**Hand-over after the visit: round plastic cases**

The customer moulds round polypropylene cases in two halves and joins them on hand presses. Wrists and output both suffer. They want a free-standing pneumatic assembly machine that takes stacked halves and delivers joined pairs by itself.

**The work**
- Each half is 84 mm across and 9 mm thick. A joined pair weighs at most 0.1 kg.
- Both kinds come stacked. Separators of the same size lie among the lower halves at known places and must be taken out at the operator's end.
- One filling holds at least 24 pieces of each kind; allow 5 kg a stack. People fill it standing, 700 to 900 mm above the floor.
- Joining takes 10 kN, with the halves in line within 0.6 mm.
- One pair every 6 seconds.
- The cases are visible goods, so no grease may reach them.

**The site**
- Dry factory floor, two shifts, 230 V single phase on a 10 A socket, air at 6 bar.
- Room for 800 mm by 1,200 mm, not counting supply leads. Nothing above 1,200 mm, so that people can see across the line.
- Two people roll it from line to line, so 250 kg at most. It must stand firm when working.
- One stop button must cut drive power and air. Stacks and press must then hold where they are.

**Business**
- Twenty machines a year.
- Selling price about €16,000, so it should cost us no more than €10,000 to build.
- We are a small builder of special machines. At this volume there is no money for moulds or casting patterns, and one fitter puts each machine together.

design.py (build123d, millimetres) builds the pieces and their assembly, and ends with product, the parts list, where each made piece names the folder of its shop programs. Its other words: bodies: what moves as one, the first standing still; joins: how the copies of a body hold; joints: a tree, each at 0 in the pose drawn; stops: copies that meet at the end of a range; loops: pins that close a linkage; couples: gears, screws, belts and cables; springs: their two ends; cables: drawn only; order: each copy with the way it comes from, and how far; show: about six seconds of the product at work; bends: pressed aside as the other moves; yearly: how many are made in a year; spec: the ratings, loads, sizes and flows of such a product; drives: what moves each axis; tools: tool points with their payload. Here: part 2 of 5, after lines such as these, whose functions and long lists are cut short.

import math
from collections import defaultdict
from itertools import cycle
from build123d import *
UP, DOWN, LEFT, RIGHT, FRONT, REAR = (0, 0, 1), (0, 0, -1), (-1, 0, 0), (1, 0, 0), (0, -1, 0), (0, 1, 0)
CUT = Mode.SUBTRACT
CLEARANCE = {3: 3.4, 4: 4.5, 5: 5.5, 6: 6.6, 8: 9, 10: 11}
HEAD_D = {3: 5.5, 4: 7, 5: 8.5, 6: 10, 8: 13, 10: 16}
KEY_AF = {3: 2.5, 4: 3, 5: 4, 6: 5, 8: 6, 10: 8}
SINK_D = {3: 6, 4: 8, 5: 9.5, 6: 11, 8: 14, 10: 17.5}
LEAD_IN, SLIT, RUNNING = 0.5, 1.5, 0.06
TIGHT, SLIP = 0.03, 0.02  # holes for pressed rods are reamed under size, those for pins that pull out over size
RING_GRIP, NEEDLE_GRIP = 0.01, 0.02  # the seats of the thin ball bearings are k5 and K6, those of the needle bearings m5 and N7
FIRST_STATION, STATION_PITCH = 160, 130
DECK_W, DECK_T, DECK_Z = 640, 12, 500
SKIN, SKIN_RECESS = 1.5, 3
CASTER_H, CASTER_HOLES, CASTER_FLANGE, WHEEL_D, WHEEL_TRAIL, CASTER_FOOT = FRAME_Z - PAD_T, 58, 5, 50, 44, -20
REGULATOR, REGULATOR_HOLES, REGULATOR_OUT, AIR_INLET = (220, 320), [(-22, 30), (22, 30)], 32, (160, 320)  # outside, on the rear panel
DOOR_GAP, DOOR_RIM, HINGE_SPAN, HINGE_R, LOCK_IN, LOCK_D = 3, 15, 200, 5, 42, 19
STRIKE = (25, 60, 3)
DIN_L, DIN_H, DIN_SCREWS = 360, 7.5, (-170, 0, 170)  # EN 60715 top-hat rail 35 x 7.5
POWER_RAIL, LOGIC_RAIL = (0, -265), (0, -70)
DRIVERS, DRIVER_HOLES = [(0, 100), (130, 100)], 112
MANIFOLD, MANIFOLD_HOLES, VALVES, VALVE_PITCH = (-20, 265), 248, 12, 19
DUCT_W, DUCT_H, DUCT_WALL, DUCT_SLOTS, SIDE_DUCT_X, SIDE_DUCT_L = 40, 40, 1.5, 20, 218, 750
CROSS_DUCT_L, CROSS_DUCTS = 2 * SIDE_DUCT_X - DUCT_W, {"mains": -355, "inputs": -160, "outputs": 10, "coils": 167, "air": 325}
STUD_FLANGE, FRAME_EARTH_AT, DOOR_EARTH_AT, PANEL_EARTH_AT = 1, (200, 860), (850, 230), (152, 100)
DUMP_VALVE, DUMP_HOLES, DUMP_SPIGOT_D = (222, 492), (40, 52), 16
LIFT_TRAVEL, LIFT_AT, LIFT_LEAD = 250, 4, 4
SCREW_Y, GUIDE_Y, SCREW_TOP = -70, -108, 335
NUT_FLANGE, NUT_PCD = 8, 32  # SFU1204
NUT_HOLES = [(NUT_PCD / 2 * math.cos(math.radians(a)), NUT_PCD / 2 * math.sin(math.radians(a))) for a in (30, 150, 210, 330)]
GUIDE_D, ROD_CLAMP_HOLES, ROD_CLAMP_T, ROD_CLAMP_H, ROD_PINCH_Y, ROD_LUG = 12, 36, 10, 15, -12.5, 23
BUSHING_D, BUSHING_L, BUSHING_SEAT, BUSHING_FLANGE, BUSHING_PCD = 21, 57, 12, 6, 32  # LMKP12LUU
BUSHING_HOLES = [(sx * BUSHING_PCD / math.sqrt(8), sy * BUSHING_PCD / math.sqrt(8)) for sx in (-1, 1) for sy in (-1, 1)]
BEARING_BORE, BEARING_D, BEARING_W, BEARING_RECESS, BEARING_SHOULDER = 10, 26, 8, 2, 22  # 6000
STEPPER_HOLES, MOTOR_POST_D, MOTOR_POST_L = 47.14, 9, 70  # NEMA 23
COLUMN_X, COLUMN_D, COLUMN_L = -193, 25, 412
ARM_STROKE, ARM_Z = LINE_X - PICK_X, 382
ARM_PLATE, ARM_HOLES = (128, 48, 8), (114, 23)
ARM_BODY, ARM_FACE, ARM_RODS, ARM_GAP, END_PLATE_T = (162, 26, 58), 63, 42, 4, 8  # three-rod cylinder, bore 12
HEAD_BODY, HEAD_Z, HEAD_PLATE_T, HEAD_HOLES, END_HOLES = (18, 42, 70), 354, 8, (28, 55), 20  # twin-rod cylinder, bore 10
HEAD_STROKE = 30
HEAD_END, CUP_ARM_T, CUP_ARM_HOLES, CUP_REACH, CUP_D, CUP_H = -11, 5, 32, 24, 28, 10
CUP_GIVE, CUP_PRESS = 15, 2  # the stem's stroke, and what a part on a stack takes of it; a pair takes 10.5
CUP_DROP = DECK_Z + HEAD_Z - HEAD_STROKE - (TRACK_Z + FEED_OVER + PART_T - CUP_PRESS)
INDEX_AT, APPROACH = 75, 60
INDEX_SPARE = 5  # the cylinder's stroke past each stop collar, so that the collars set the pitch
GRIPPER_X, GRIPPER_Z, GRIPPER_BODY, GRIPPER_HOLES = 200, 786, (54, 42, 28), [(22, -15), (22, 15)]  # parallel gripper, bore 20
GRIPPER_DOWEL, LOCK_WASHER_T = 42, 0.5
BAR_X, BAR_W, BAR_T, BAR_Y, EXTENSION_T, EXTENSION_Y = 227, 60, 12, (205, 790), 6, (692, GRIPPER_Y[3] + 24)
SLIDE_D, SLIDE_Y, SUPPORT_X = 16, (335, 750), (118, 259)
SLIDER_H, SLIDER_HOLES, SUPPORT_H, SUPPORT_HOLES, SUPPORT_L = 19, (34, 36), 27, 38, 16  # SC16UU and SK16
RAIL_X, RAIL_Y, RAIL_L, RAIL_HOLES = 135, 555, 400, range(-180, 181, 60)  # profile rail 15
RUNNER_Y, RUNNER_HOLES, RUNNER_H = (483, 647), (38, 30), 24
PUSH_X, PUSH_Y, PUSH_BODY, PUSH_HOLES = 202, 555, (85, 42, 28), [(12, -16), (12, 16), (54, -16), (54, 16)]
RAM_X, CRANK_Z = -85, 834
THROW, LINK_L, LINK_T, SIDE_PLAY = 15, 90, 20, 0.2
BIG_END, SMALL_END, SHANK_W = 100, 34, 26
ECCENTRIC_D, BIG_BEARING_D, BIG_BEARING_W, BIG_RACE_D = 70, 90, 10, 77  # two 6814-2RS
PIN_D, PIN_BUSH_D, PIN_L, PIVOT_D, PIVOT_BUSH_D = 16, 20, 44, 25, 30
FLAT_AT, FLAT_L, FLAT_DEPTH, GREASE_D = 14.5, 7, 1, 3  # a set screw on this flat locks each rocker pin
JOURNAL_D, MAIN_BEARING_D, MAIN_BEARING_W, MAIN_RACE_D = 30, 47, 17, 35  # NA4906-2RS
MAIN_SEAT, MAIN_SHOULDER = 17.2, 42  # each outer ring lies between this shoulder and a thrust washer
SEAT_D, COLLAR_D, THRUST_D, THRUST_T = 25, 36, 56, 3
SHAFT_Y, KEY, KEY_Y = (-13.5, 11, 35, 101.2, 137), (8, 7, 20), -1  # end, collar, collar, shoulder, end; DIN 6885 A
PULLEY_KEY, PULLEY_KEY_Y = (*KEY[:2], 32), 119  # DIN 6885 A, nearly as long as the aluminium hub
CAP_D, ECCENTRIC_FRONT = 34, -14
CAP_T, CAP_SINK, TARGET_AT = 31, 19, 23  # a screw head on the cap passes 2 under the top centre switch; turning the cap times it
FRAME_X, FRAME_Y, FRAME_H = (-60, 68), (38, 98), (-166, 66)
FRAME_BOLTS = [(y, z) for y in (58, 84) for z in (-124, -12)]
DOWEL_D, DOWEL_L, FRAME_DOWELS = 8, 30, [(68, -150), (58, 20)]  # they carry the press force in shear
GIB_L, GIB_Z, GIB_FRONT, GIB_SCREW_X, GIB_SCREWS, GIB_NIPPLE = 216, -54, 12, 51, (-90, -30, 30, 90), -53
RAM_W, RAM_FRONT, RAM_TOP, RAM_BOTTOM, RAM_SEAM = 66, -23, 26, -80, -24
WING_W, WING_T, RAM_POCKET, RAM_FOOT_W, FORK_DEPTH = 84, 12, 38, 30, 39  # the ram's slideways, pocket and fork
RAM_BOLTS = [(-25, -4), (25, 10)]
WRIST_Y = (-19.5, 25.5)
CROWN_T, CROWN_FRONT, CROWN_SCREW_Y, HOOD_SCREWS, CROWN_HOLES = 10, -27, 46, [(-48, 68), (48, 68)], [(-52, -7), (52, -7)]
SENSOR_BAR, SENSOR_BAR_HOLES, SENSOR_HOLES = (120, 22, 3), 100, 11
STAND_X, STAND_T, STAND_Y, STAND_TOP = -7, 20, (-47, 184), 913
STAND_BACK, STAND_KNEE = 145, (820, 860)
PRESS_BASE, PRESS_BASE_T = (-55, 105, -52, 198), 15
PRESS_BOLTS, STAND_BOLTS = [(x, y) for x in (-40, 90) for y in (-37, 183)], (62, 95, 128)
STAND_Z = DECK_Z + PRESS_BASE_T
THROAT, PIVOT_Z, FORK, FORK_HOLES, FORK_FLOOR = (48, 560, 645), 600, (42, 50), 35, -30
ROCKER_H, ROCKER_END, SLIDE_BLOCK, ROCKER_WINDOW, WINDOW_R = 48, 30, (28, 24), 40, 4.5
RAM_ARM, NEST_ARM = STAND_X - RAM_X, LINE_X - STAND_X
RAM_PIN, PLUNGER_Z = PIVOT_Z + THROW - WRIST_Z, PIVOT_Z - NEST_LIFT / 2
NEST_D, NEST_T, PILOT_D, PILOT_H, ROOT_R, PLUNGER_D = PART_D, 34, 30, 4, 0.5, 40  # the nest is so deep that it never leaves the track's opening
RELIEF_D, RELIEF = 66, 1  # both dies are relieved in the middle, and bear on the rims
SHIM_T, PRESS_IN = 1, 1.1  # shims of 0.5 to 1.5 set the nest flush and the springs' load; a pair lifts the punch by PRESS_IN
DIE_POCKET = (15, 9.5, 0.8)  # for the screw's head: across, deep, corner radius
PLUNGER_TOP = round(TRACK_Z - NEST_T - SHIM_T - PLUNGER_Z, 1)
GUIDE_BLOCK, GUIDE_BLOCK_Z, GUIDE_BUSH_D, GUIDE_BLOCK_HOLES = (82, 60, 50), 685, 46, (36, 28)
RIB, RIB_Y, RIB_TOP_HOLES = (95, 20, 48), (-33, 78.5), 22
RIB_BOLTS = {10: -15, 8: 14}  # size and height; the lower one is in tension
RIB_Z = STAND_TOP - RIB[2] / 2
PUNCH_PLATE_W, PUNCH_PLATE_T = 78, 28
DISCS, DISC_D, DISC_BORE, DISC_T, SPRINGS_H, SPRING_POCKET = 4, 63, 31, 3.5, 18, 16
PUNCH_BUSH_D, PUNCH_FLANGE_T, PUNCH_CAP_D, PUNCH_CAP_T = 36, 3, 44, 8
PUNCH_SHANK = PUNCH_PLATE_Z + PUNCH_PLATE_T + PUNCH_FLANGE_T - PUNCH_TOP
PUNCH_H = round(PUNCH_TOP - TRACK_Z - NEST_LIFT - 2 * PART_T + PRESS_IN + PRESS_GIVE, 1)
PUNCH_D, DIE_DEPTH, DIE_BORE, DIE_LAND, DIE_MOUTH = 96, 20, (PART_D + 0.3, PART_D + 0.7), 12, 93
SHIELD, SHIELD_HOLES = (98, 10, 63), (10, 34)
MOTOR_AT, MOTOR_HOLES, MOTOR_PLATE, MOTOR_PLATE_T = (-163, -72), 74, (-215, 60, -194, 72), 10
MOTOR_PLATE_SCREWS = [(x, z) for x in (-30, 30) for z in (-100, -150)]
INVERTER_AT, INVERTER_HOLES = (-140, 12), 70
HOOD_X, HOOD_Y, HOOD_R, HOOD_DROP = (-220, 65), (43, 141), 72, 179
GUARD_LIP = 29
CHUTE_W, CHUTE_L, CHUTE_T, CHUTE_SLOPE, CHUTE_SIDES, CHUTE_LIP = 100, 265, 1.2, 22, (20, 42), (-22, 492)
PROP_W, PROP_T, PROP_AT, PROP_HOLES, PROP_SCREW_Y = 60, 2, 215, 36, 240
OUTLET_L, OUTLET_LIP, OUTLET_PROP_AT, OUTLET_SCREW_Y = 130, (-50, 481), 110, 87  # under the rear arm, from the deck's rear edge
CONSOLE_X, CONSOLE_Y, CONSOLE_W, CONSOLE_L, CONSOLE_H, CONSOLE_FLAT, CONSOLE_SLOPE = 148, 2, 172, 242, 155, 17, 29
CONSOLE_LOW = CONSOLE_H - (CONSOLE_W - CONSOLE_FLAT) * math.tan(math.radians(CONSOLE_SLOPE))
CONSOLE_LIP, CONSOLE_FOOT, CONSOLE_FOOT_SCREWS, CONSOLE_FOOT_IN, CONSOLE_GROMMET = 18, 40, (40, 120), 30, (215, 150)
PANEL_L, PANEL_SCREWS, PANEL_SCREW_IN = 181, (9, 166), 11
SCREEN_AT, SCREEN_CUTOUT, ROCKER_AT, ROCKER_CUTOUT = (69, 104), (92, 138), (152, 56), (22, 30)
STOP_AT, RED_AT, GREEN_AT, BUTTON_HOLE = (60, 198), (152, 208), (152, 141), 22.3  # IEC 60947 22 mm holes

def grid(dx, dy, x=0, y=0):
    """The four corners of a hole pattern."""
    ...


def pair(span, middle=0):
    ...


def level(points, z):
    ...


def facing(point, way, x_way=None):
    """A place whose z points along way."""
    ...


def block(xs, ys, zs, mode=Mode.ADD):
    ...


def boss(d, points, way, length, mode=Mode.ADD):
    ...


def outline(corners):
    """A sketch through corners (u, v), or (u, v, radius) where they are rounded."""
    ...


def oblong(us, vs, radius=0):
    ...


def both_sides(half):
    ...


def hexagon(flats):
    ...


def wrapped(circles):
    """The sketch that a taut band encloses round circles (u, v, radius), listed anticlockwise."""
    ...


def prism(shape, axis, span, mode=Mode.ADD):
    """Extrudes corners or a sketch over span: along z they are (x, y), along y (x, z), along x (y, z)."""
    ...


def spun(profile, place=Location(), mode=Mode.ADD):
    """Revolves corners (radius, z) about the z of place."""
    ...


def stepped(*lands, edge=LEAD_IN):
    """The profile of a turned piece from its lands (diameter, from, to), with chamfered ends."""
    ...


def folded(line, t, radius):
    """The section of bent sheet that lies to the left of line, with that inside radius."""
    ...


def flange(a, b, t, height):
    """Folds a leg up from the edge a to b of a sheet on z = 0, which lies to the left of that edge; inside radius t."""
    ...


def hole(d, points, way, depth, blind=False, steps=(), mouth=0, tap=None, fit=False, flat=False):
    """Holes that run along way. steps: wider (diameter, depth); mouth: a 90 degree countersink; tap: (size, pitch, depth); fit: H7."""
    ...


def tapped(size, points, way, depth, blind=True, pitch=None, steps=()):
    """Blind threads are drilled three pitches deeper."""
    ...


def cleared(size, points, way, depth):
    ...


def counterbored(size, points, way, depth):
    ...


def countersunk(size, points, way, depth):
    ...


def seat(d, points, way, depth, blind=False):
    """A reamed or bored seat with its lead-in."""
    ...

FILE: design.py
# ---------------------------------------------------------------- press
FORK_GAP = LINK_T + 2 * SIDE_PLAY


def make_press_base():
    with BuildPart() as part:
        prism(oblong(PRESS_BASE[:2], PRESS_BASE[2:], 8), "z", (0, PRESS_BASE_T))
        cleared(10, level(PRESS_BOLTS, 0), UP, PRESS_BASE_T)
        countersunk(10, [(0, y, 0) for y in STAND_BOLTS], UP, PRESS_BASE_T)
        countersunk(6, [(0, y, 0) for y in pair(FORK_HOLES)], UP, PRESS_BASE_T)
    return part.part


RIB_SCREWS = {size: [(y, RIB_Z + z) for y in RIB_Y] for size, z in RIB_BOLTS.items()}
GUIDE_SCREWS = grid(*GUIDE_BLOCK_HOLES, 0, GUIDE_BLOCK_Z)
STAND_DOWELS = [(y, RIB_Z) for y in RIB_Y], [(y, CRANK_Z + z) for y, z in FRAME_DOWELS]
SHIELD_SCREWS = [(STAND_Y[1] - SHIELD[1] / 2 - 2, STAND_TOP - RIB[2] + z) for z in SHIELD_HOLES]


def make_press_stand():
    """A C frame: the head and the punch pull up on its top, the rocker's pivot bears down on its lower jaw."""
    with BuildPart() as part:
        (y0, y1), (back, low, high) = STAND_Y, THROAT
        side = [(y0, STAND_Z, 0), (STAND_BACK, STAND_Z, 0), (STAND_BACK, STAND_KNEE[0], 20), (y1, STAND_KNEE[1], 0), (y1, STAND_TOP, 0), (y0, STAND_TOP, 0),
                (y0, high, 20), (back, high, 20), (back, low, 20), (y0, low, 2)]
        prism([(y, z - STAND_Z, r) for y, z, r in side], "x", pair(STAND_T))
        left = lambda points: [(-STAND_T / 2, y, z - STAND_Z) for y, z in points]
        counterbored(8, left(RIB_SCREWS[8] + GUIDE_SCREWS), RIGHT, STAND_T)
        counterbored(10, left(RIB_SCREWS[10]), RIGHT, STAND_T)
        seat(DOWEL_D - 0.02, left(sum(STAND_DOWELS, [])), RIGHT, STAND_T)
        cleared(4, left(SHIELD_SCREWS), RIGHT, STAND_T)
        cleared(10, left((y, CRANK_Z + z) for y, z in FRAME_BOLTS), RIGHT, STAND_T)
        tapped(10, [(0, y, 0) for y in STAND_BOLTS], UP, 24)
        cleared(6, [(0, y, 0) for y in pair(FORK_HOLES)], UP, low - STAND_Z)
    return part.part


def dowel_holes(points, way):
    hole(DOWEL_D + 0.02, points, way, DOWEL_L / 2 + 3, blind=True, mouth=DOWEL_D + 2 * LEAD_IN, fit=True)


def make_press_head():
    with BuildPart() as part:
        (front, back), top = FRAME_Y, FRAME_H[1]
        block(FRAME_X, FRAME_Y, FRAME_H)
        for y, way in ((front, REAR), (back, FRONT)):
            seat(MAIN_BEARING_D, [(0, y, 0)], way, MAIN_SEAT, blind=True)
        hole(MAIN_SHOULDER, [(0, front, 0)], REAR, back - front, fit=True)
        tapped(6, [(x, front, GIB_Z + z) for x in pair(2 * GIB_SCREW_X) for z in GIB_SCREWS], REAR, 13)
        tapped(8, [(x, back, z) for x, z in MOTOR_PLATE_SCREWS], FRONT, 13)
        tapped(10, [(FRAME_X[1], y, z) for y, z in FRAME_BOLTS], LEFT, 18)
        dowel_holes([(FRAME_X[1], y, z) for y, z in FRAME_DOWELS], LEFT)
        tapped(6, level([(0, CROWN_SCREW_Y), *HOOD_SCREWS], top), DOWN, 13)
    return part.part


def make_press_crown():
    with BuildPart() as part:
        block(pair(-2 * FRAME_X[0]), (CROWN_FRONT, FRAME_Y[1]), (0, CROWN_T))
        countersunk(6, [(0, CROWN_SCREW_Y, CROWN_T)], DOWN, CROWN_T)
        cleared(6, level(HOOD_SCREWS, CROWN_T), DOWN, CROWN_T)
        tapped(5, level(CROWN_HOLES, CROWN_T), DOWN, CROWN_T, blind=False)
        tapped(5, [(x, CROWN_FRONT, CROWN_T / 2) for x in pair(SENSOR_BAR_HOLES)], REAR, 11)
    return part.part


def make_sensor_bar():
    with BuildPart() as part:
        length, height, t = SENSOR_BAR
        prism(oblong(pair(length), (-height, 0), 2), "z", (0, t))
        cleared(5, [(x, -CROWN_T / 2, t) for x in pair(SENSOR_BAR_HOLES)], DOWN, t)
        tapped(3, [(x, 7 - height, t) for x in pair(SENSOR_HOLES)], DOWN, t, blind=False)
    return part.part


CRANKSHAFT = stepped(*zip((SEAT_D - 0.02, COLLAR_D, JOURNAL_D + NEEDLE_GRIP, SEAT_D - 0.02), SHAFT_Y, SHAFT_Y[1:]), edge=1)
ECCENTRIC = stepped((BIG_RACE_D - 1, ECCENTRIC_FRONT, -LINK_T / 2), (ECCENTRIC_D + RING_GRIP, -LINK_T / 2, SHAFT_Y[1]), edge=1)
SHAFT_CAP = stepped((CAP_D, 0, CAP_T), edge=2)
PLUNGER = stepped((PLUNGER_D - RUNNING, -PIN_D, PLUNGER_TOP), edge=1)
NEST = stepped((PILOT_D - 0.02, -PILOT_H, 0), (NEST_D, 0, NEST_T))
PUNCH = stepped((PILOT_D, -PUNCH_SHANK, 0), (PUNCH_D, 0, PUNCH_H + DIE_DEPTH))
PUNCH_CAP = stepped((PUNCH_CAP_D, 0, PUNCH_CAP_T))
NEST_HOLLOW = [(RELIEF_D / 2 + 2 * RELIEF, NEST_T), (RELIEF_D / 2, NEST_T - RELIEF), (DIE_POCKET[0] / 2, NEST_T - RELIEF)]
PUNCH_HOLLOW = [(DIE_MOUTH / 2, PUNCH_H + DIE_DEPTH), (DIE_BORE[1] / 2, PUNCH_H + DIE_LAND), (DIE_BORE[0] / 2, PUNCH_H, DIE_POCKET[2]),
                (RELIEF_D / 2 + 2 * RELIEF, PUNCH_H), (RELIEF_D / 2, PUNCH_H - RELIEF)]
KEYSEAT, KEYWAY = SEAT_D / 2 - 4, SEAT_D / 2 + 3.3  # DIN 6885, from the axis


def make_crankshaft():
    with BuildPart() as part:
        spun(CRANKSHAFT)
        tapped(8, [(0, 0, SHAFT_Y[0])], UP, 19)
        with BuildSketch(Plane.YZ.offset(KEYSEAT)):
            for key, y in ((KEY, KEY_Y), (PULLEY_KEY, PULLEY_KEY_Y)):
                with Locations((0, y)):
                    SlotOverall(key[2], key[0], rotation=90)
        extrude(amount=KEY[1], mode=CUT)
    return part.part


def make_eccentric():
    with BuildPart() as part:
        spun(ECCENTRIC)
        seat(SEAT_D, [(-THROW, 0, SHAFT_Y[1])], DOWN, SHAFT_Y[1] - ECCENTRIC_FRONT)
        block((-THROW, KEYWAY - THROW), pair(KEY[0]), (ECCENTRIC_FRONT, SHAFT_Y[1]), CUT)
    return part.part


def make_shaft_cap():
    with BuildPart() as part:
        spun(SHAFT_CAP)
        hole(CLEARANCE[8], [(0, 0, CAP_T)], DOWN, CAP_T, steps=[(SINK_D[8], CAP_SINK)])
        tapped(6, [(CAP_D / 2, 0, TARGET_AT)], LEFT, (CAP_D - SINK_D[8]) / 2 + 1, blind=False)
    return part.part


def make_press_link():
    with BuildPart() as part:
        with BuildSketch() as plan:
            Circle(BIG_END / 2)
            Rectangle(SHANK_W, LINK_L, align=(Align.CENTER, Align.MAX))
            with Locations((0, -LINK_L)):
                Circle(SMALL_END / 2)
            fillet([v for v in plan.vertices() if abs(abs(v.X) - SHANK_W / 2) < 0.01], 9)
        extrude(amount=LINK_T / 2, both=True)
        seat(BIG_BEARING_D, [(0, 0, LINK_T / 2)], DOWN, LINK_T)
        seat(PIN_BUSH_D, [(0, -LINK_L, LINK_T / 2)], DOWN, LINK_T)
    return part.part


def fork_slot(pin_z, width):
    """The rocker's room in the ram and the plunger."""
    prism(both_sides([(FORK_GAP / 2, pin_z - PIN_D - 1), (FORK_GAP / 2, pin_z + FORK_DEPTH, 8.5)]), "x", pair(width), CUT)


def make_ram():
    """About the wrist pin."""
    with BuildPart() as part:
        back = FRAME_Y[0] - RUNNING / 2
        block(pair(RAM_W), (RAM_FRONT, back), (RAM_BOTTOM, RAM_TOP))
        block(pair(WING_W), (back - WING_T, back), (RAM_BOTTOM, RAM_TOP))
        foot = [(RAM_FOOT_W / 2, RAM_PIN - PIN_D, 4), (RAM_FOOT_W / 2, RAM_BOTTOM, 11), (RAM_W / 2, RAM_BOTTOM), (RAM_W / 2, RAM_SEAM)]
        prism(both_sides(foot), "y", (RAM_FRONT, -RAM_FRONT))
        block(pair(RAM_W), (RAM_FRONT, -FORK_GAP / 2), (RAM_SEAM, RAM_TOP), CUT)
        prism(both_sides([(RAM_POCKET / 2, -RAM_POCKET / 2, 11), (RAM_POCKET / 2, RAM_TOP)]), "y", pair(FORK_GAP), CUT)
        fork_slot(RAM_PIN, RAM_FOOT_W)
        seat(PIN_D, [(0, FORK_GAP / 2, 0)], REAR, WRIST_Y[1] - FORK_GAP / 2, blind=True)  # H7 on the m6 wrist pin, which the cover shuts in
        seat(PIN_D + SLIP, [(0, RAM_FRONT, RAM_PIN)], REAR, -2 * RAM_FRONT)
        tapped(4, [(0, -FLAT_AT, RAM_PIN - PIN_D)], UP, PIN_D / 2 + 1, blind=False)
        tapped(8, [(x, -FORK_GAP / 2, z) for x, z in RAM_BOLTS], REAR, 19)
    return part.part


def make_ram_cover():
    with BuildPart() as part:
        block(pair(RAM_W), (RAM_FRONT, -FORK_GAP / 2), (RAM_SEAM + 1, RAM_TOP))
        seat(PIN_D + 0.03, [(0, -FORK_GAP / 2, 0)], FRONT, 10, blind=True)
        cleared(8, [(x, -FORK_GAP / 2, z) for x, z in RAM_BOLTS], FRONT, -RAM_FRONT - FORK_GAP / 2)
    return part.part


def gib_bar(nipple_z):
    """The left gib is the right one turned end for end, with its grease way at the other end."""
    with BuildPart() as part:
        inner, wall, back = RAM_W / 2 + RUNNING / 2 - GIB_SCREW_X, WING_W / 2 + 0.5 - GIB_SCREW_X, FRAME_Y[0] - GIB_FRONT
        block((inner, -FRAME_X[0] - GIB_SCREW_X), (0, back), pair(GIB_L))
        block((inner, wall), (back - WING_T - RUNNING, back), pair(GIB_L), CUT)
        counterbored(6, [(0, 0, z) for z in GIB_SCREWS], REAR, back)
        tapped(6, [(0, 0, nipple_z)], REAR, 7)
        hole(GREASE_D, [(0, 0, nipple_z)], REAR, back - 3, blind=True)
        hole(GREASE_D, [(wall, back - WING_T / 2, nipple_z)], RIGHT, -wall, blind=True)
    return part.part


def make_right_gib():
    return gib_bar(GIB_NIPPLE)


def make_left_gib():
    return gib_bar(-GIB_NIPPLE)


def make_rocker():
    with BuildPart() as part:
        ends = (-RAM_ARM - 1, NEST_ARM + 1)
        with BuildSketch():
            add(outline(oblong((ends[0] - ROCKER_END, ends[1] + ROCKER_END), pair(ROCKER_H), 10)))
            with Locations(*[(x, 0) for x in ends]):
                RectangleRounded(ROCKER_WINDOW, SLIDE_BLOCK[1] + 0.1, WINDOW_R, mode=CUT)
        extrude(amount=LINK_T / 2, both=True)
        seat(PIVOT_BUSH_D, [(0, 0, LINK_T / 2)], DOWN, LINK_T)
    return part.part


def make_slide_block():
    """Turns on its pin and slides in the rocker's window, at 21 MPa; its cross hole takes the pin's grease to both faces."""
    with BuildPart() as part:
        length, height = SLIDE_BLOCK
        prism(oblong(pair(length), pair(height), 2), "z", pair(LINK_T))
        seat(PIN_D + RUNNING, [(0, 0, LINK_T / 2)], DOWN, LINK_T)
        hole(GREASE_D, [(0, -height / 2, 0)], REAR, height)
    return part.part


def greased_pin(d, length):
    """A slip fit in its fork. The nipple's thread also takes the puller that draws it out to the front."""
    with BuildPart() as part:
        spun(stepped((d, *pair(length))))
        block((d / 2 - FLAT_DEPTH, d), pair(d), pair(FLAT_L, FLAT_AT), CUT)
        tapped(6, [(0, 0, length / 2)], DOWN, 7)
        hole(GREASE_D, [(0, 0, length / 2)], DOWN, length / 2 + 2, blind=True)
        hole(GREASE_D, [(d / 2, 0, 0)], LEFT, d)
    return part.part


def make_rocker_pin():
    return greased_pin(PIN_D, PIN_L)


def make_pivot_pin():
    return greased_pin(PIVOT_D, FORK[1])


def make_pivot_fork():
    with BuildPart() as part:
        (width, length), foot = FORK, THROAT[1] - PIVOT_Z
        prism(both_sides([(width / 2, foot), (width / 2, width / 2, 10)]), "y", pair(length))
        block(pair(width), pair(FORK_GAP), (FORK_FLOOR, width / 2), CUT)
        seat(PIVOT_D + SLIP, [(0, -length / 2, 0)], REAR, length)
        tapped(4, [(-width / 2, -FLAT_AT, 0)], RIGHT, (width - PIVOT_D) / 2 + 1, blind=False)
        tapped(6, [(0, y, foot) for y in pair(FORK_HOLES)], UP, 13)
    return part.part


def make_plunger():
    with BuildPart() as part:
        spun(PLUNGER)
        tapped(8, [(0, 0, PLUNGER_TOP)], DOWN, 22)
        seat(PILOT_D, [(0, 0, PLUNGER_TOP)], DOWN, PILOT_H + 1, blind=True)
        fork_slot(0, PLUNGER_D)
        hole(PIN_D + SLIP, [(0, -PLUNGER_D / 2, 0)], REAR, PLUNGER_D, fit=True)
        tapped(4, [(0, -FLAT_AT, -PIN_D)], UP, PIN_D / 2 + 1, blind=False)
    return part.part


def make_plunger_guide():
    with BuildPart() as part:
        (length, width, height), root = GUIDE_BLOCK, STAND_T / 2 - NEST_ARM
        prism([(root, -width / 2), (root + length, -width / 2, 15), (root + length, width / 2, 15), (root, width / 2)], "z", pair(height))
        seat(GUIDE_BUSH_D - TIGHT, [(0, 0, height / 2)], DOWN, height)  # under size, so that the aluminium still grips the bush when warm
        tapped(8, [(root, y, z) for y, z in grid(*GUIDE_BLOCK_HOLES)], RIGHT, 21)
    return part.part


def die(profile, hollow):
    """Its inside corners are rounded against cracks in the quench."""
    spun([*profile[:3], (*profile[3], ROOT_R), *profile[4:-1], *hollow, (0, hollow[-1][1])])


def make_die_shim():
    with BuildPart() as part:
        with BuildSketch():
            Circle(DISC_D / 2 + 0.5)
            Circle(PILOT_D / 2 + ROOT_R + 0.25, mode=CUT)
        extrude(amount=SHIM_T)
    return part.part


def make_nest():
    with BuildPart() as part:
        across, deep, corner = DIE_POCKET
        die(NEST, [*NEST_HOLLOW, (across / 2, NEST_T - deep, corner)])
        cleared(8, [(0, 0, NEST_T)], DOWN, NEST_T + PILOT_H)
    return part.part


def make_punch():
    with BuildPart() as part:
        die(PUNCH, PUNCH_HOLLOW)
        tapped(10, [(0, 0, -PUNCH_SHANK)], UP, 20)
    return part.part


def make_punch_cap():
    with BuildPart() as part:
        spun(PUNCH_CAP)
        cleared(10, [(0, 0, 0)], UP, PUNCH_CAP_T)
    return part.part


RIB_TOP_SCREWS = [(x, y) for y in RIB_Y for x in pair(RIB_TOP_HOLES)]


def make_punch_plate():
    with BuildPart() as part:
        prism(oblong(pair(PUNCH_PLATE_W), (RIB_Y[0] - RIB[1] / 2 + 1, RIB_Y[1] + RIB[1] / 2), 3), "z", (0, PUNCH_PLATE_T))
        boss(DISC_D + 2, [(0, 0, 0)], UP, SPRING_POCKET, CUT)
        seat(PUNCH_BUSH_D, [(0, 0, PUNCH_PLATE_T)], DOWN, PUNCH_PLATE_T - SPRING_POCKET)
        tapped(5, level(RIB_TOP_SCREWS, PUNCH_PLATE_T), DOWN, 9)
    return part.part


def make_punch_rib():
    with BuildPart() as part:
        length, t, height = RIB
        block((0, length), pair(t), pair(height))
        for size, z in RIB_BOLTS.items():
            tapped(size, [(0, 0, z)], RIGHT, 23)
        dowel_holes([(0, 0, 0)], RIGHT)
        counterbored(5, [(x, 0, height / 2) for x in pair(RIB_TOP_HOLES, NEST_ARM - STAND_T / 2)], DOWN, height)
    return part.part


def make_rear_shield():
    with BuildPart() as part:
        length, t, height = SHIELD
        block((0, length), pair(t), (0, height))
        tapped(4, [(0, 0, z) for z in SHIELD_HOLES], RIGHT, 13)
    return part.part


def make_motor_plate():
    with BuildPart() as part:
        x0, x1, z0, z1 = MOTOR_PLATE
        with BuildSketch():
            add(outline([(x0, MOTOR_AT[1] - 55, 10), (x0 + 70, z0, 10), (x1, z0, 5), (x1, z1, 5), (x0, z1, HOOD_R - 4)]))
            Circle(THRUST_D / 2 + 2, mode=CUT)
            with Locations(MOTOR_AT):
                Circle(25, mode=CUT)
            with Locations(*grid(MOTOR_HOLES, MOTOR_HOLES, *MOTOR_AT)):
                SlotCenterToCenter(6, CLEARANCE[8], mode=CUT)  # to tension the belt
        extrude(amount=MOTOR_PLATE_T)
        cleared(8, level(MOTOR_PLATE_SCREWS, MOTOR_PLATE_T), DOWN, MOTOR_PLATE_T)
        cleared(4, [(x, INVERTER_AT[1], MOTOR_PLATE_T) for x in pair(INVERTER_HOLES, INVERTER_AT[0])], DOWN, MOTOR_PLATE_T)
    return part.part


def make_hood():
    with BuildPart() as part:
        prism(folded([(HOOD_X[0], -HOOD_DROP), (HOOD_X[0], 0), (HOOD_X[1], 0)], SKIN, HOOD_R), "y", (HOOD_Y[0], HOOD_Y[1] + SKIN))
        boss(CLEARANCE[6], level(HOOD_SCREWS, 0), UP, SKIN, CUT)
    return part.part


def make_hood_back():
    with BuildPart() as part:
        edge = [(x, -HOOD_DROP) for x in HOOD_X]
        prism([*edge, (HOOD_X[1], 0), (HOOD_X[0], 0, HOOD_R + 0.5)], "z", (0, SKIN))
        flange(*edge, SKIN, GUARD_LIP)  # shuts the belt in from below
    return part.part


# ---------------------------------------------------------------- chute and console
def tray(length):
    with BuildPart() as part:
        half, end, (low, high) = CHUTE_W / 2 - 2 * CHUTE_T, length - 2 * CHUTE_T, CHUTE_SIDES
        floor = [(half, 0), (half, end), (-half, end), (-half, 0)]
        prism(floor, "z", (0, CHUTE_T))
        for a, b in zip(floor, floor[1:]):
            flange(a, b, CHUTE_T, high)
        prism([(0, low), (end, high), (0, high)], "x", pair(CHUTE_W), CUT)
    return part.part


def tray_prop(lip, at, screw_y):
    with BuildPart() as part:
        slope = math.radians(CHUTE_SLOPE)
        under = lambda s: (lip[0] + s * math.cos(slope) - screw_y, lip[1] + s * math.sin(slope) - DECK_Z)
        knee = under(at)
        prism(folded([(12, PROP_T), (knee[0] + (knee[1] - PROP_T) * math.tan(slope), PROP_T), knee, under(at - 40)], PROP_T, PROP_T), "x", pair(PROP_W))
        boss(CLEARANCE[5] + 0.5, [(x, 0, 0) for x in pair(PROP_HOLES)], UP, PROP_T, CUT)
    return part.part


def make_chute():
    return tray(CHUTE_L)


def make_outlet():
    return tray(OUTLET_L)


def make_chute_bracket():
    return tray_prop(CHUTE_LIP, PROP_AT, PROP_SCREW_Y)


def make_outlet_bracket():
    return tray_prop(OUTLET_LIP, OUTLET_PROP_AT, OUTLET_SCREW_Y)


def on_slope(s, below=0):
    """A point of the console's end, s down its slope."""
    cos, sin = math.cos(math.radians(CONSOLE_SLOPE)), math.sin(math.radians(CONSOLE_SLOPE))
    return CONSOLE_FLAT + s * cos - below * sin, CONSOLE_H - s * sin - below * cos


SLOPE_OUT = (math.sin(math.radians(CONSOLE_SLOPE)), math.cos(math.radians(CONSOLE_SLOPE)))


def make_console_rear_end():
    with BuildPart() as part:
        bend, s0, s1, x0, x1 = 2 * SKIN, PANEL_SCREWS[0] - 7, PANEL_SCREWS[1] + 7, CONSOLE_FOOT_SCREWS[0] - 15, CONSOLE_FOOT_SCREWS[1] + 15
        relief = bend + 1
        prism([(0, 0), (x0 - SKIN, 0), (x0 - SKIN, relief), (x0, relief), (x0, bend), (x1, bend), (x1, relief), (x1 + SKIN, relief), (x1 + SKIN, 0),
               (CONSOLE_W, 0), (CONSOLE_W, CONSOLE_LOW), on_slope(s1 + SKIN), on_slope(s1 + SKIN, relief), on_slope(s1, relief), on_slope(s1, bend),
               on_slope(s0, bend), on_slope(s0, relief), on_slope(s0 - SKIN, relief), on_slope(s0 - SKIN), (0, CONSOLE_H, bend)], "z", (0, SKIN))
        flange((x0, bend), (x1, bend), SKIN, CONSOLE_FOOT)
        flange(on_slope(s1, bend), on_slope(s0, bend), SKIN, CONSOLE_LIP)
        boss(CLEARANCE[5] + 0.5, [(x, 0, CONSOLE_FOOT_IN) for x in CONSOLE_FOOT_SCREWS], REAR, SKIN, CUT)
        boss(5.4, [(*on_slope(s, SKIN), PANEL_SCREW_IN) for s in PANEL_SCREWS], (*SLOPE_OUT, 0), SKIN, CUT)  # M4 clinch nuts
    return part.part


def make_console_front_end():
    rear = make_console_rear_end()
    with BuildPart() as part:
        add(rear)
        mirror(about=Plane.YZ, mode=Mode.REPLACE)
    return part.part


def make_console_high_wall():
    with BuildPart() as part:
        prism(folded([(CONSOLE_FLAT, CONSOLE_H), (0, CONSOLE_H), (0, 0)], SKIN, SKIN), "y", (SKIN, CONSOLE_L - SKIN))
    return part.part


def make_console_low_wall():
    with BuildPart() as part:
        prism(oblong((SKIN, CONSOLE_L - SKIN), (0, round(CONSOLE_LOW))), "z", (0, SKIN))
    return part.part


PANEL_SPOTS = [(s, y) for y in (PANEL_SCREW_IN, CONSOLE_L - PANEL_SCREW_IN) for s in PANEL_SCREWS]


def make_console_panel():
    with BuildPart() as part:
        with BuildSketch():
            RectangleRounded(PANEL_L, CONSOLE_L, 2, align=Align.MIN)
            for at, cutout in ((SCREEN_AT, SCREEN_CUTOUT), (ROCKER_AT, ROCKER_CUTOUT)):
                with Locations(at):
                    Rectangle(*cutout, mode=CUT)
            with Locations(STOP_AT, RED_AT, GREEN_AT):
                Circle(BUTTON_HOLE / 2, mode=CUT)
            with Locations(*PANEL_SPOTS):
                Circle(2.5, mode=CUT)
        extrude(amount=SKIN)
    return part.part


# ---------------------------------------------------------------- standard parts
def make_screw(standard, size, length):
    with BuildPart() as part:
        r, tip, key = size / 2, min(0.12 * size, 0.6), KEY_AF[size]
        shank = [(0, -length), (r - tip, -length), (r, tip - length)]
        if standard == "ISO4762":
            head = HEAD_D[size] / 2
            spun(shank + [(r, 0), (head, 0), (head, 0.9 * size), (0.9 * head, size), (0, size)])
            prism(hexagon(key), "z", (0.45 * size, size), CUT)
        elif standard == "ISO7380":
            head, top = size * (0.95 if size < 6 else 0.875), 0.55 * size
            spun(shank + [(r, 0), (head, 0), (head, 0.15 * top), (0.8 * head, 0.6 * top), (0.42 * head, top), (0, top)])
            prism(hexagon(0.6 * size), "z", (0.3 * top, top), CUT)
        elif standard == "ISO10642":
            spun(shank + [(r, -0.62 * size), (1.12 * size, 0), (0, 0)])
            prism(hexagon(0.6 * size), "z", (-0.45 * size, 0), CUT)
        elif standard == "ISO4026":
            spun(shank + [(r, 0), (0, 0)])
            prism(hexagon(r), "z", (-r, 0), CUT)
        else:
            spun(shank + [(r, 0), (0, 0)])
            prism(hexagon(HEAD_D[size]), "z", (0, 0.66 * size))
    return part.part


def make_nut(size, flats, height):
    with BuildPart() as part:
        prism(hexagon(flats), "z", (0, height))
        edge = 0.05 * flats
        spun([(size / 2, 0), (flats / 2, 0), (0.6 * flats, edge), (0.6 * flats, height - edge), (flats / 2, height), (size / 2, height)], mode=Mode.INTERSECT)
    return part.part


def make_ring(bore, outside, length, flange_d=0, flange_t=0):
    """A bush, washer, grommet or bearing ring on z = 0; a flange lies below."""
    with BuildPart() as part:
        boss(outside, [(0, 0, 0)], UP, length)
        if flange_d:
            boss(flange_d, [(0, 0, 0)], DOWN, flange_t)
        boss(bore, [(0, 0, -flange_t)], UP, length + flange_t, CUT)
    return part.part


def make_round(*lands, edge=LEAD_IN):
    with BuildPart() as part:
        spun(stepped(*lands, edge=edge))
    return part.part


def make_slab(xs, ys, zs, radius=1):
    with BuildPart() as part:
        prism(oblong(xs, ys, radius), "z", zs)
    return part.part


def make_key(width, height, length):
    with BuildPart() as part:
        with BuildSketch():
            SlotOverall(length, width, rotation=90)
        extrude(amount=height)
    return part.part


def make_grease_nipple():
    with BuildPart() as part:
        spun([(1, -5), (3, -5), (3, 3), (2.2, 4), (2.2, 5.5), (3.25, 7), (3.25, 8), (2, 10), (1, 10)])
        prism(hexagon(7), "z", (0, 3))
    return part.part


def make_disc_springs():
    with BuildPart() as part:
        inner, outer, pitch = DISC_BORE / 2, DISC_D / 2, SPRINGS_H / DISCS
        disc = [(outer - 1, 0), (outer, 0), (outer, DISC_T), (inner + 1, pitch), (inner, pitch), (inner, pitch - DISC_T)]
        for k in range(DISCS):
            spun([(r, k * pitch + (pitch - z if k % 2 else z)) for r, z in disc])
    return part.part

def make_earth_lug():
    with BuildPart() as part:
        prism(wrapped([(0, 0, 5), (9, 0, 2)]), "z", (0, 1))
        boss(4.5, [(8, 0, 2.5)], RIGHT, 8)
        boss(5.3, [(0, 0, 0)], UP, 1, CUT)
    return part.part


def make_weld_stud():
    return make_round((6.5, -STUD_FLANGE, 0), (5, 0, 8 - STUD_FLANGE), edge=0.3)


def make_gland():
    with BuildPart() as part:
        spun([(4, -8), (8, -8), (8, 0), (7.6, 3.5), (7.6, 5.5), (10.6, 5.5), (10.6, 19), (10, 20), (7.6, 25), (4, 25)])
        prism(hexagon(19), "z", (0, 3.5))
        boss(8, [(0, 0, 0)], UP, 4, CUT)
    return part.part


# ---------------------------------------------------------------- bought units: their outsides and mounting
def make_caster_flange():
    with BuildPart() as part:
        prism(oblong(pair(73), pair(73), 6), "z", (CASTER_H - CASTER_FLANGE, CASTER_H))
        boss(60, [(0, 0, CASTER_H)], DOWN, 10)
        boss(6.6, level(grid(CASTER_HOLES, CASTER_HOLES), CASTER_H), DOWN, CASTER_FLANGE, CUT)
    return part.part


def make_caster_body():
    with BuildPart() as part:
        prism(wrapped([(CASTER_FOOT, 0, 29), (WHEEL_TRAIL + 2, 0, 21)]), "z", (12, 54))
        fillet(part.edges().group_by(Axis.Z)[-1], 7)
        prism([(-55, 22), (15, 22, 10), (32, 12, 8), (58, 12, 11), (58, 40, 10), (48, 56), (-55, 56)], "y", pair(70), Mode.INTERSECT)
        spun([(0, 44), (24, 44), (31, 58), (31, CASTER_H - 10), (0, CASTER_H - 10)])
        boss(WHEEL_D + 3, [(WHEEL_TRAIL, -13.5, WHEEL_D / 2)], REAR, 27, CUT)
        boss(8, [(WHEEL_TRAIL, -30, WHEEL_D / 2)], REAR, 60, CUT)
        block(pair(30, CASTER_FOOT), pair(70), (29, 42), CUT)
        boss(46, [(CASTER_FOOT, 0, 29)], UP, 13, CUT)
        boss(12, [(CASTER_FOOT, 0, 12)], UP, 20, CUT)
    return part.part


def make_caster_wheel():
    with BuildPart() as part:
        spun([(0, -21), (4, -21), (4, -13), (WHEEL_D / 2, -13, 5), (WHEEL_D / 2, 13, 5), (4, 13), (4, 21), (0, 21)])
    return part.part


def make_hinge_leaf(pin):
    with BuildPart() as part:
        side = 1 if pin else -1
        block((-HINGE_R, 0), (side * 5.5, side * 24), pair(60))
        block((-HINGE_R, 0), (0, side * 6), (0, -side * 30))
        boss(2 * HINGE_R, [(0, 0, 0)], (0, 0, -side), 30)
        boss(6 - RUNNING * pin, [(0, 0, 0)], UP, 24 if pin else 25, Mode.ADD if pin else CUT)
    return part.part


def make_lock_cam():
    with BuildPart() as part:
        prism(wrapped([(0, 0, 8), (28, 0, 7)]), "z", (0, 2))
        block(pair(6), pair(6), (0, 2), CUT)
    return part.part


def make_lock_core():
    with BuildPart() as part:
        spun(stepped((16, -6, -3), (12 - RUNNING, -3, DOOR_RIM + STRIKE[2])))
        block(pair(6), pair(6), (0, DOOR_RIM + STRIKE[2] + 3))
        prism(both_sides([(7, -5), (19, -10, 3), (19, -26, 6)]), "y", pair(7))  # the wing that turns the cam and pulls the door
        boss(14, [(0, 0, -5)], DOWN, 21)
        block(pair(8), pair(2), (-26, -20), CUT)
    return part.part


def make_din_rail():
    with BuildPart() as part:
        prism([(-13.5, 0), (13.5, 0), (13.5, 6.5), (17.5, 6.5), (17.5, DIN_H), (12.5, DIN_H), (12.5, 1), (-12.5, 1), (-12.5, DIN_H), (-17.5, DIN_H), (-17.5, 6.5), (-13.5, 6.5)], "x", pair(DIN_L))
        boss(4.5, [(x, 0, 0) for x in DIN_SCREWS], UP, 1, CUT)
    return part.part


# Units on the rails: rail, place along it, width, length, height, height of the terminals, terminals a side
DIN_UNITS = {"Mains terminals": (POWER_RAIL, 140, 50, 56, 40, 30, 5), "Breaker": (POWER_RAIL, 92, 36, 82, 70, 45, 2),
             "Contactor-1": (POWER_RAIL, 46, 45, 78, 82, 55, 6), "Contactor-2": (POWER_RAIL, -4, 45, 78, 82, 55, 6),
             "Safety relay": (POWER_RAIL, -65, 45, 100, 110, 75, 8), "Power supply": (POWER_RAIL, -135, 40, 125, 113, 100, 3),
             "Fibre amplifier": (LOGIC_RAIL, 135, 30, 70, 34, 26, 2), "PLC": (LOGIC_RAIL, -30, 220, 90, 80, 55, 28)}


def din_terminal(unit, k, side):
    _, _, width, length, _, shoulder, count = DIN_UNITS[unit]
    return (k + 0.5) * width / count - width / 2, side * (length / 2 - 7), shoulder


def make_din_unit(unit):
    with BuildPart() as part:
        _, _, width, length, height, shoulder, count = DIN_UNITS[unit]
        prism(both_sides([(17.5, 0), (17.5, -1), (16, -1), (16, -4), (length / 2, -4), (length / 2, shoulder), (length / 2 - 15, shoulder), (length / 2 - 15, height, 2)]), "x", pair(width))
        boss(min(8, width // count - 1), [din_terminal(unit, k, side) for k in range(count) for side in (-1, 1)], DOWN, 4, CUT)
        if unit == "Breaker":
            block(pair(width - 6), (0, 6), (height, height + 9))
    return part.part


def make_duct(length, holes, side=0):
    """Slotted wiring duct along y; on one side its wall is broken out at each cross duct."""
    with BuildPart() as part:
        block(pair(DUCT_W), pair(length), (0, DUCT_H))
        block(pair(DUCT_W - 2 * DUCT_WALL), pair(length), (DUCT_WALL, DUCT_H), CUT)
        with BuildSketch(Plane.XY.offset(10)):
            with GridLocations(1, DUCT_SLOTS, 1, length // DUCT_SLOTS):
                Rectangle(DUCT_W, 6)
        extrude(amount=DUCT_H, mode=CUT)
        for y in CROSS_DUCTS.values() if side else ():
            block((0, side * DUCT_W), pair(DUCT_W, y), (DUCT_WALL, DUCT_H), CUT)
        boss(CLEARANCE[4], [(0, y, 0) for y in holes], UP, DUCT_WALL, CUT)
    return part.part


def make_stepper_driver():
    with BuildPart() as part:
        block(pair(118), pair(76), (0, 4))
        block(pair(100), (-24, 38), (4, 34))
        block(pair(90), (-38, -24), (4, 20))
        boss(8, [(x, -31, 20) for x in (-30, 0, 30)], DOWN, 4, CUT)
        with BuildSketch():
            with Locations(*[(x, 0) for x in pair(DRIVER_HOLES + 6)]):
                SlotCenterToCenter(6, 4.5)
        extrude(amount=4, mode=CUT)
    return part.part


VALVE_X = [(k - (VALVES - 1) / 2) * VALVE_PITCH for k in range(VALVES)]
VALVE_PORTS, VALVE_TOP = (-8, 8), 64


def make_valve_manifold():
    with BuildPart() as part:
        block(pair(260), pair(58), (0, 4))
        block(pair(236), pair(58), (4, 25))
        with Locations(*[(x, 0, 38.5) for x in VALVE_X]):
            Box(18, 56, 27)
            with Locations((0, -48, 2)):
                Box(17, 40, 31)  # coil and plug
        ports = [(x, y, VALVE_TOP) for x in VALVE_X for y in VALVE_PORTS]
        boss(10, ports, DOWN, 12)
        boss(4, ports, DOWN, 4, CUT)
        boss(14, [(118, 0, 17)], RIGHT, 1.5)
        boss(8, [(119.5, 0, 17)], LEFT, 4, CUT)
        boss(12, [(-118, y, 15) for y in (-19, 19)], LEFT, 24)  # silencers
        boss(4.5, [(x, 0, 0) for x in pair(MANIFOLD_HOLES)], UP, 4, CUT)
    return part.part


def make_regulator():
    """About its ports' height on the wall."""
    with BuildPart() as part:
        prism(oblong(pair(58), (-17, 38), 3), "y", (0, 2))
        block(pair(40), (2, REGULATOR_OUT + 20), pair(34))
        spun([(0, -92), (5, -92), (5, -82), (15, -78, 4), (15, 28), (13, 28), (13, 60, 2), (0, 60)], Pos(0, REGULATOR_OUT))  # drain, bowl, bonnet and knob
        boss(32, [(0, REGULATOR_OUT + 20, 0)], REAR, 16)  # gauge
        boss(8, [(x, REGULATOR_OUT, 0) for x in (-20, 16)], RIGHT, 4, CUT)
        boss(CLEARANCE[5], [(x, 0, z) for x, z in REGULATOR_HOLES], REAR, 2, CUT)
    return part.part


def make_dump_valve():
    with BuildPart() as part:
        prism(oblong(pair(52), pair(64), 3), "z", (-42, 0))
        block(pair(24), pair(30), (-75, -42))
        boss(DUMP_SPIGOT_D - 0.5, [(0, 0, 0)], UP, DECK_T - 1)  # a solid locating spigot, which closes the deck's hole
        boss(5, level(grid(*DUMP_HOLES), 0), DOWN, 12, CUT)
        boss(8, [(0, 28, -25)], REAR, 4, CUT)
        boss(8, [(-26, 0, -25)], RIGHT, 4, CUT)
    return part.part


def make_ball_screw():
    with BuildPart() as part:
        track = [c for z in range(16, SCREW_TOP - LIFT_LEAD, LIFT_LEAD) for c in ((6, z), (5, z + 1.1), (6, z + 2.2))]
        spun([(0, -45), (4, -45), (4, -32), (BEARING_BORE / 2, -32), (BEARING_BORE / 2, BEARING_RECESS), (6, BEARING_RECESS), *track, (6, SCREW_TOP - 1), (5, SCREW_TOP), (0, SCREW_TOP)])
    return part.part


def make_ball_nut():
    with BuildPart() as part:
        with BuildSketch():
            Circle(21)
            Rectangle(42, 30, mode=Mode.INTERSECT)
        extrude(amount=NUT_FLANGE)
        spun(stepped((22, 0, 35)))
        boss(12 + RUNNING, [(0, 0, 0)], UP, 35, CUT)
        boss(4.5, level(NUT_HOLES, 0), UP, NUT_FLANGE, CUT)
    return part.part


def make_coupling():
    with BuildPart() as part:
        spun([(4, 0), (12.5, 0), (12.5, 11), (10, 11), (10, 19), (12.5, 19), (12.5, 30), (4, 30)])
    return part.part


def make_ball_bushing():
    with BuildPart() as part:
        spun(stepped((BUSHING_D - 0.02, BUSHING_SEAT - BUSHING_L, BUSHING_SEAT)))
        prism(oblong(pair(32), pair(32), 4), "z", (-BUSHING_FLANGE, 0))
        boss(GUIDE_D + 0.04, [(0, 0, BUSHING_SEAT)], DOWN, BUSHING_L, CUT)
        boss(CLEARANCE[4], level(BUSHING_HOLES, 0), DOWN, BUSHING_FLANGE, CUT)
    return part.part


def make_stepper():
    with BuildPart() as part:
        prism(oblong(pair(57), pair(57), 4), "z", (-5, 0))
        block(pair(57), pair(37), (-56, -5))
        block(pair(37), pair(57), (-56, -5))
        boss(52, [(0, 0, -56)], DOWN, 38)  # holding brake
        boss(38.1, [(0, 0, 0)], UP, 1.6)
        boss(8 + RUNNING, [(0, 0, 1.6)], DOWN, 56, CUT)
        boss(30.4, [(0, 0, -9.95)], DOWN, 36.1, CUT)
        boss(4.5, level(grid(STEPPER_HOLES, STEPPER_HOLES), 0), DOWN, 5, CUT)
    return part.part


def make_switch_block(xs, ys, t, span):
    with BuildPart() as part:
        prism(oblong(xs, ys, 1.5), "z", (0, t))
        boss(3.2, [(x, 0, 0) for x in pair(span)], UP, t, CUT)
    return part.part


ARM_PORTS, ARM_SWITCHES, ARM_GROOVE_Z = [(-148, 13, 0), (-20, 13, 0)], (-141, -23), 9
ARM_THREADS = [(x - ARM_FACE, -ARM_BODY[1] / 2, z) for x, z in grid(*ARM_HOLES)]


def make_arm_cylinder():
    with BuildPart() as part:
        length, t, height = ARM_BODY
        with BuildSketch(Plane.YZ):
            RectangleRounded(t, height, 2)
            with Locations(*[(t / 2, z) for z in pair(2 * ARM_GROOVE_Z)]):
                Rectangle(8, 4, mode=CUT)  # switch grooves
            with Locations(*[(-t / 2, z) for z in (-19, -4.5, 4.5, 19)]):
                Rectangle(6, 4, mode=CUT)
            with Locations(*grid(11, height)):
                Rectangle(4, 4, mode=CUT)
            with Locations(*[(0, z) for z in pair(ARM_RODS)]):
                Circle(4 + RUNNING / 2, mode=CUT)
        extrude(amount=-length)
        boss(6 + RUNNING, [(0, 0, 0)], LEFT, 12, CUT)
        boss(12, [(-12, 0, 0)], LEFT, ARM_STROKE + 10, CUT)
        boss(4, ARM_THREADS, REAR, 11, CUT)
        boss(5, ARM_PORTS, FRONT, 9, CUT)
    return part.part


def make_arm_slide():
    with BuildPart() as part:
        prism(oblong(pair(22), pair(56), 2), "x", (0, END_PLATE_T))
        boss(8, [(0, 0, z) for z in pair(ARM_RODS)], LEFT, ARM_BODY[0] + ARM_GAP)
        boss(6, [(0, 0, 0)], LEFT, ARM_GAP + 12 + ARM_STROKE)
        boss(12 - RUNNING, [(-ARM_GAP - 12 - ARM_STROKE, 0, 0)], LEFT, 10)
        boss(4, [(0, 0, z) for z in pair(END_HOLES)], RIGHT, END_PLATE_T, CUT)
    return part.part


HEAD_PORTS = [((0, 10, HEAD_BODY[2]), UP), ((0, -HEAD_BODY[1] / 2, 60), FRONT)]


def make_head_cylinder():
    with BuildPart() as part:
        t, width, height = HEAD_BODY
        with BuildSketch():
            RectangleRounded(t, width, 1.5)
            with Locations(*[(0, y) for y in pair(width)]):
                Rectangle(6, 6, mode=CUT)  # switch grooves
        extrude(amount=52)
        prism(oblong(pair(t), pair(width), 1.5), "z", (52, height))
        boss(6 + RUNNING, [(0, y, 0) for y in pair(20)], UP, 12, CUT)
        boss(10, [(0, y, 12) for y in pair(20)], UP, HEAD_STROKE + 8, CUT)
        counterbored(3, [(t / 2, 0, z) for z in HEAD_HOLES], LEFT, t)
        for at, way in HEAD_PORTS:
            boss(5, [at], -Vector(way), 6, CUT)
    return part.part


def make_head_slide():
    with BuildPart() as part:
        prism(oblong(pair(14), pair(40), 1.5), "z", (HEAD_END, -1))
        boss(6, [(0, y, -1) for y in pair(20)], UP, HEAD_STROKE + 13)
        boss(10 - RUNNING, [(0, y, HEAD_STROKE + 12) for y in pair(20)], UP, 8)
        boss(3, [(0, y, HEAD_END) for y in pair(CUP_ARM_HOLES)], UP, 9, CUT)
    return part.part


THROTTLE_Z, THROTTLE_REACH = 10, 16


def make_throttle(ways=(RIGHT,), port=5):
    with BuildPart() as part:
        r = port / 2
        spun([(0, -4), (r, -4), (r, 0), (r + 1.5, 0), (r + 1.5, 3), (r + 3, 3), (r + 3, 16), (2, 16), (2, 19), (3.5, 19), (3.5, 23), (0, 23)])
        for way in ways:
            boss(9, [(0, 0, THROTTLE_Z)], way, THROTTLE_REACH)
            boss(4, [Vector(0, 0, THROTTLE_Z) + Vector(way) * (THROTTLE_REACH - 4)], way, 4, CUT)
    return part.part


STEM_TOP, HOLDER_TOP, STEM_D, BARB_D = 12, 2, 4, 6


def make_cup_holder():
    """It houses the stem's spring."""
    with BuildPart() as part:
        boss(8, [(0, 0, HOLDER_TOP)], DOWN, HOLDER_TOP - HEAD_END + CUP_ARM_T)
        prism(hexagon(12), "z", (HEAD_END, HEAD_END + 4))
        boss(STEM_D + RUNNING, [(0, 0, HOLDER_TOP)], DOWN, HOLDER_TOP - HEAD_END + CUP_ARM_T, CUT)
    return part.part


def make_cup_stem():
    with BuildPart() as part:
        shoulder, end = HEAD_END - CUP_ARM_T - CUP_GIVE, CUP_H / 2 - CUP_DROP
        spun(stepped((BARB_D, end, shoulder), (STEM_D, shoulder, HOLDER_TOP), (7, HOLDER_TOP, STEM_TOP), edge=0.3))
        boss(2, [(0, 0, end)], UP, STEM_TOP - end, CUT)
        boss(4, [(0, 0, STEM_TOP)], DOWN, 4, CUT)
    return part.part


def make_suction_cup():
    with BuildPart() as part:
        neck = BARB_D / 2 - 0.2
        spun([(neck, CUP_H), (6, CUP_H), (7, 7, 1), (CUP_D / 2 - 1, 4.5, 2), (CUP_D / 2, 0), (CUP_D / 2 - 1.2, 0), (CUP_D / 2 - 3, 3), (neck, 4.5)])
    return part.part


EJECTOR_X, EJECTOR_Y, EJECTOR_Z = (-44, -COLUMN_D / 2), (0, 16), (140, 235)
EJECTOR_FEED, EJECTOR_PORT = (-27, 8, 122), (-35, -18, 150)  # the mouths of its air and vacuum fittings
LOOM_AT, LOOM_R = (-18, -9), 9
TIE_Z, EJECTOR_TIE_Z = (92, 285), (185, 220)
EJECTOR_CORNERS = [(EJECTOR_X[i] + 0.5 - i, EJECTOR_Y[k] + 0.5 - k, 0.72) for i, k in ((1, 1), (0, 1), (0, 0))]


def make_ejector():
    """About the column that it is tied to."""
    with BuildPart() as part:
        block(EJECTOR_X, EJECTOR_Y, EJECTOR_Z)
        boss(12, [(*EJECTOR_FEED[:2], EJECTOR_Z[1])], UP, 20)  # silencer
        for mouth, way in ((EJECTOR_FEED, UP), (EJECTOR_PORT, REAR)):
            spun([(0, 4), (2, 4), (2, 0), (4.5, 0), (4.5, 3), (3.5, 3), (3.5, 4), (5, 4), (5, 12), (6.5, 12), (6.5, 18), (0, 18)], facing(mouth, way))
    return part.part


def make_cable_tie(*more):
    with BuildPart() as part:
        held = [(0, 0, COLUMN_D / 2), *more, (*LOOM_AT, LOOM_R)]
        prism(wrapped([(x, y, r + 1) for x, y, r in held]), "z", (0, 3.6))
        block(pair(5), (COLUMN_D / 2, COLUMN_D / 2 + 5), (-0.5, 4.1))
        prism(wrapped(held), "z", (-1, 5), CUT)
    return part.part


RAIL_SECTION = [(7.5, 0), (7.5, 6), (5.5, 8), (5.5, 10), (7.5, 12), (7.5, 15)]


def make_profile_rail():
    with BuildPart() as part:
        prism(both_sides(RAIL_SECTION), "y", pair(RAIL_L))
        hole(4.5, [(0, y, 15) for y in RAIL_HOLES], DOWN, 15, steps=[(7.5, 5.3)])
    return part.part


def make_runner_block():
    with BuildPart() as part:
        block(pair(34), pair(61), (4.3, RUNNER_H - 1))
        block(pair(47), pair(40), (RUNNER_H - 9, RUNNER_H))
        prism(both_sides([(x + 0.04, z + 0.03 * (z == 15)) for x, z in RAIL_SECTION]), "y", pair(61), CUT)
        boss(5, level(grid(*RUNNER_HOLES), RUNNER_H), DOWN, 9, CUT)
    return part.part


def make_shaft_support():
    with BuildPart() as part:
        prism(both_sides([(24, -SUPPORT_H), (24, 8 - SUPPORT_H), (12.5, 8 - SUPPORT_H), (12.5, 17, 1)]), "x", pair(SUPPORT_L))
        boss(SLIDE_D, [(-SUPPORT_L / 2, 0, 0)], RIGHT, SUPPORT_L, CUT)
        block(pair(SUPPORT_L), pair(SLIT), (0, 17), CUT)
        boss(4, [(0, -12.5, 12)], REAR, 25, CUT)
        hole(4.5, [(0, -12.5, 12)], REAR, 12.5, steps=[(7.5, 4)])
        boss(5.5, [(0, y, -SUPPORT_H) for y in pair(SUPPORT_HOLES)], UP, 8, CUT)
    return part.part


def make_bushing_block():
    with BuildPart() as part:
        prism(both_sides([(18, -19.5), (18, -13.5), (25, -13.5), (25, SLIDER_H)]), "x", pair(44))
        boss(SLIDE_D + 0.04, [(-22, 0, 0)], RIGHT, 44, CUT)
        boss(5, level(grid(*SLIDER_HOLES), SLIDER_H), DOWN, 12, CUT)
    return part.part


INDEX_STROKE = STATION_PITCH + 2 * INDEX_SPARE
INDEX_L, INDEX_PISTON = INDEX_STROKE + 50, 16 + INDEX_SPARE + STATION_PITCH
INDEX_PORTS, INDEX_SWITCHES = [(15, 0, 8), (15, 0, INDEX_L - 8)], (29, 29 + STATION_PITCH)
G_EIGHTH = (9.728, 0.907)  # ISO 228 G1/8


def make_index_cylinder():
    with BuildPart() as part:
        spun(stepped((22, -20, 0), (32, 0, 16), (27, 16, INDEX_L - 16), (32, INDEX_L - 16, INDEX_L)))
        block((15, 17), pair(20), (0, INDEX_L), CUT)
        boss(10 + RUNNING, [(0, 0, -20)], UP, 36, CUT)
        boss(25, [(0, 0, 16)], UP, INDEX_STROKE + 15, CUT)
        boss(G_EIGHTH[0], INDEX_PORTS, LEFT, 6, CUT)
    return part.part


def make_band_switch():
    with BuildPart() as part:
        boss(28.6, [(0, 0, -4)], UP, 8)
        block((13, 21), pair(8), pair(22))
        boss(27, [(0, 0, -11)], UP, 22, CUT)
    return part.part


PUSH_PORTS, PUSH_SWITCHES = [((24, -21, 0), FRONT, RIGHT), ((PUSH_BODY[0], 0, 0), RIGHT, REAR)], (18, 72)


def make_approach_cylinder():
    with BuildPart() as part:
        length, width, height = PUSH_BODY
        prism(oblong(pair(width), pair(height), 2), "x", (0, length))
        boss(8 + RUNNING, [(0, 0, 0)], RIGHT, 10, CUT)
        boss(20, [(10, 0, 0)], RIGHT, APPROACH + 10, CUT)
        counterbored(4, level(PUSH_HOLES, height / 2), DOWN, height)
        for at, way, _ in PUSH_PORTS:
            boss(5, [at], -Vector(way), 6, CUT)
    return part.part


def make_approach_rod():
    with BuildPart() as part:
        neck = PUSH_X - BAR_X + BAR_W / 2 + 10 + APPROACH
        spun(stepped((8, 0, neck), (20 - RUNNING, neck, neck + 10), edge=0.3))
        boss(5, [(0, 0, 0)], UP, 12, CUT)
    return part.part


GRIPPER_PORTS = [(GRIPPER_BODY[0], -8, 6.5), (GRIPPER_BODY[0], 8, -6.5)]


def make_gripper_body():
    with BuildPart() as part:
        length, width, height = GRIPPER_BODY
        prism(oblong(pair(width), pair(height), 2), "x", (0, length))
        for y in pair(width):
            block((0, length), pair(6, y), (1, 5), CUT)  # switch grooves
        for y in pair(14):
            block((0, length), pair(1.5, y), pair(1.5, height / 2), CUT)
        counterbored(4, level(GRIPPER_HOLES, height / 2), DOWN, height)
        boss(4.2, [(15, y, z) for y in (-width / 2, width / 2 - 8) for z in (-8, 9)], REAR, 8, CUT)  # spare mounting holes
        boss(4.03, [(GRIPPER_DOWEL, 0, -height / 2)], UP, 5, CUT)
        boss(5, GRIPPER_PORTS, LEFT, 6, CUT)
    return part.part
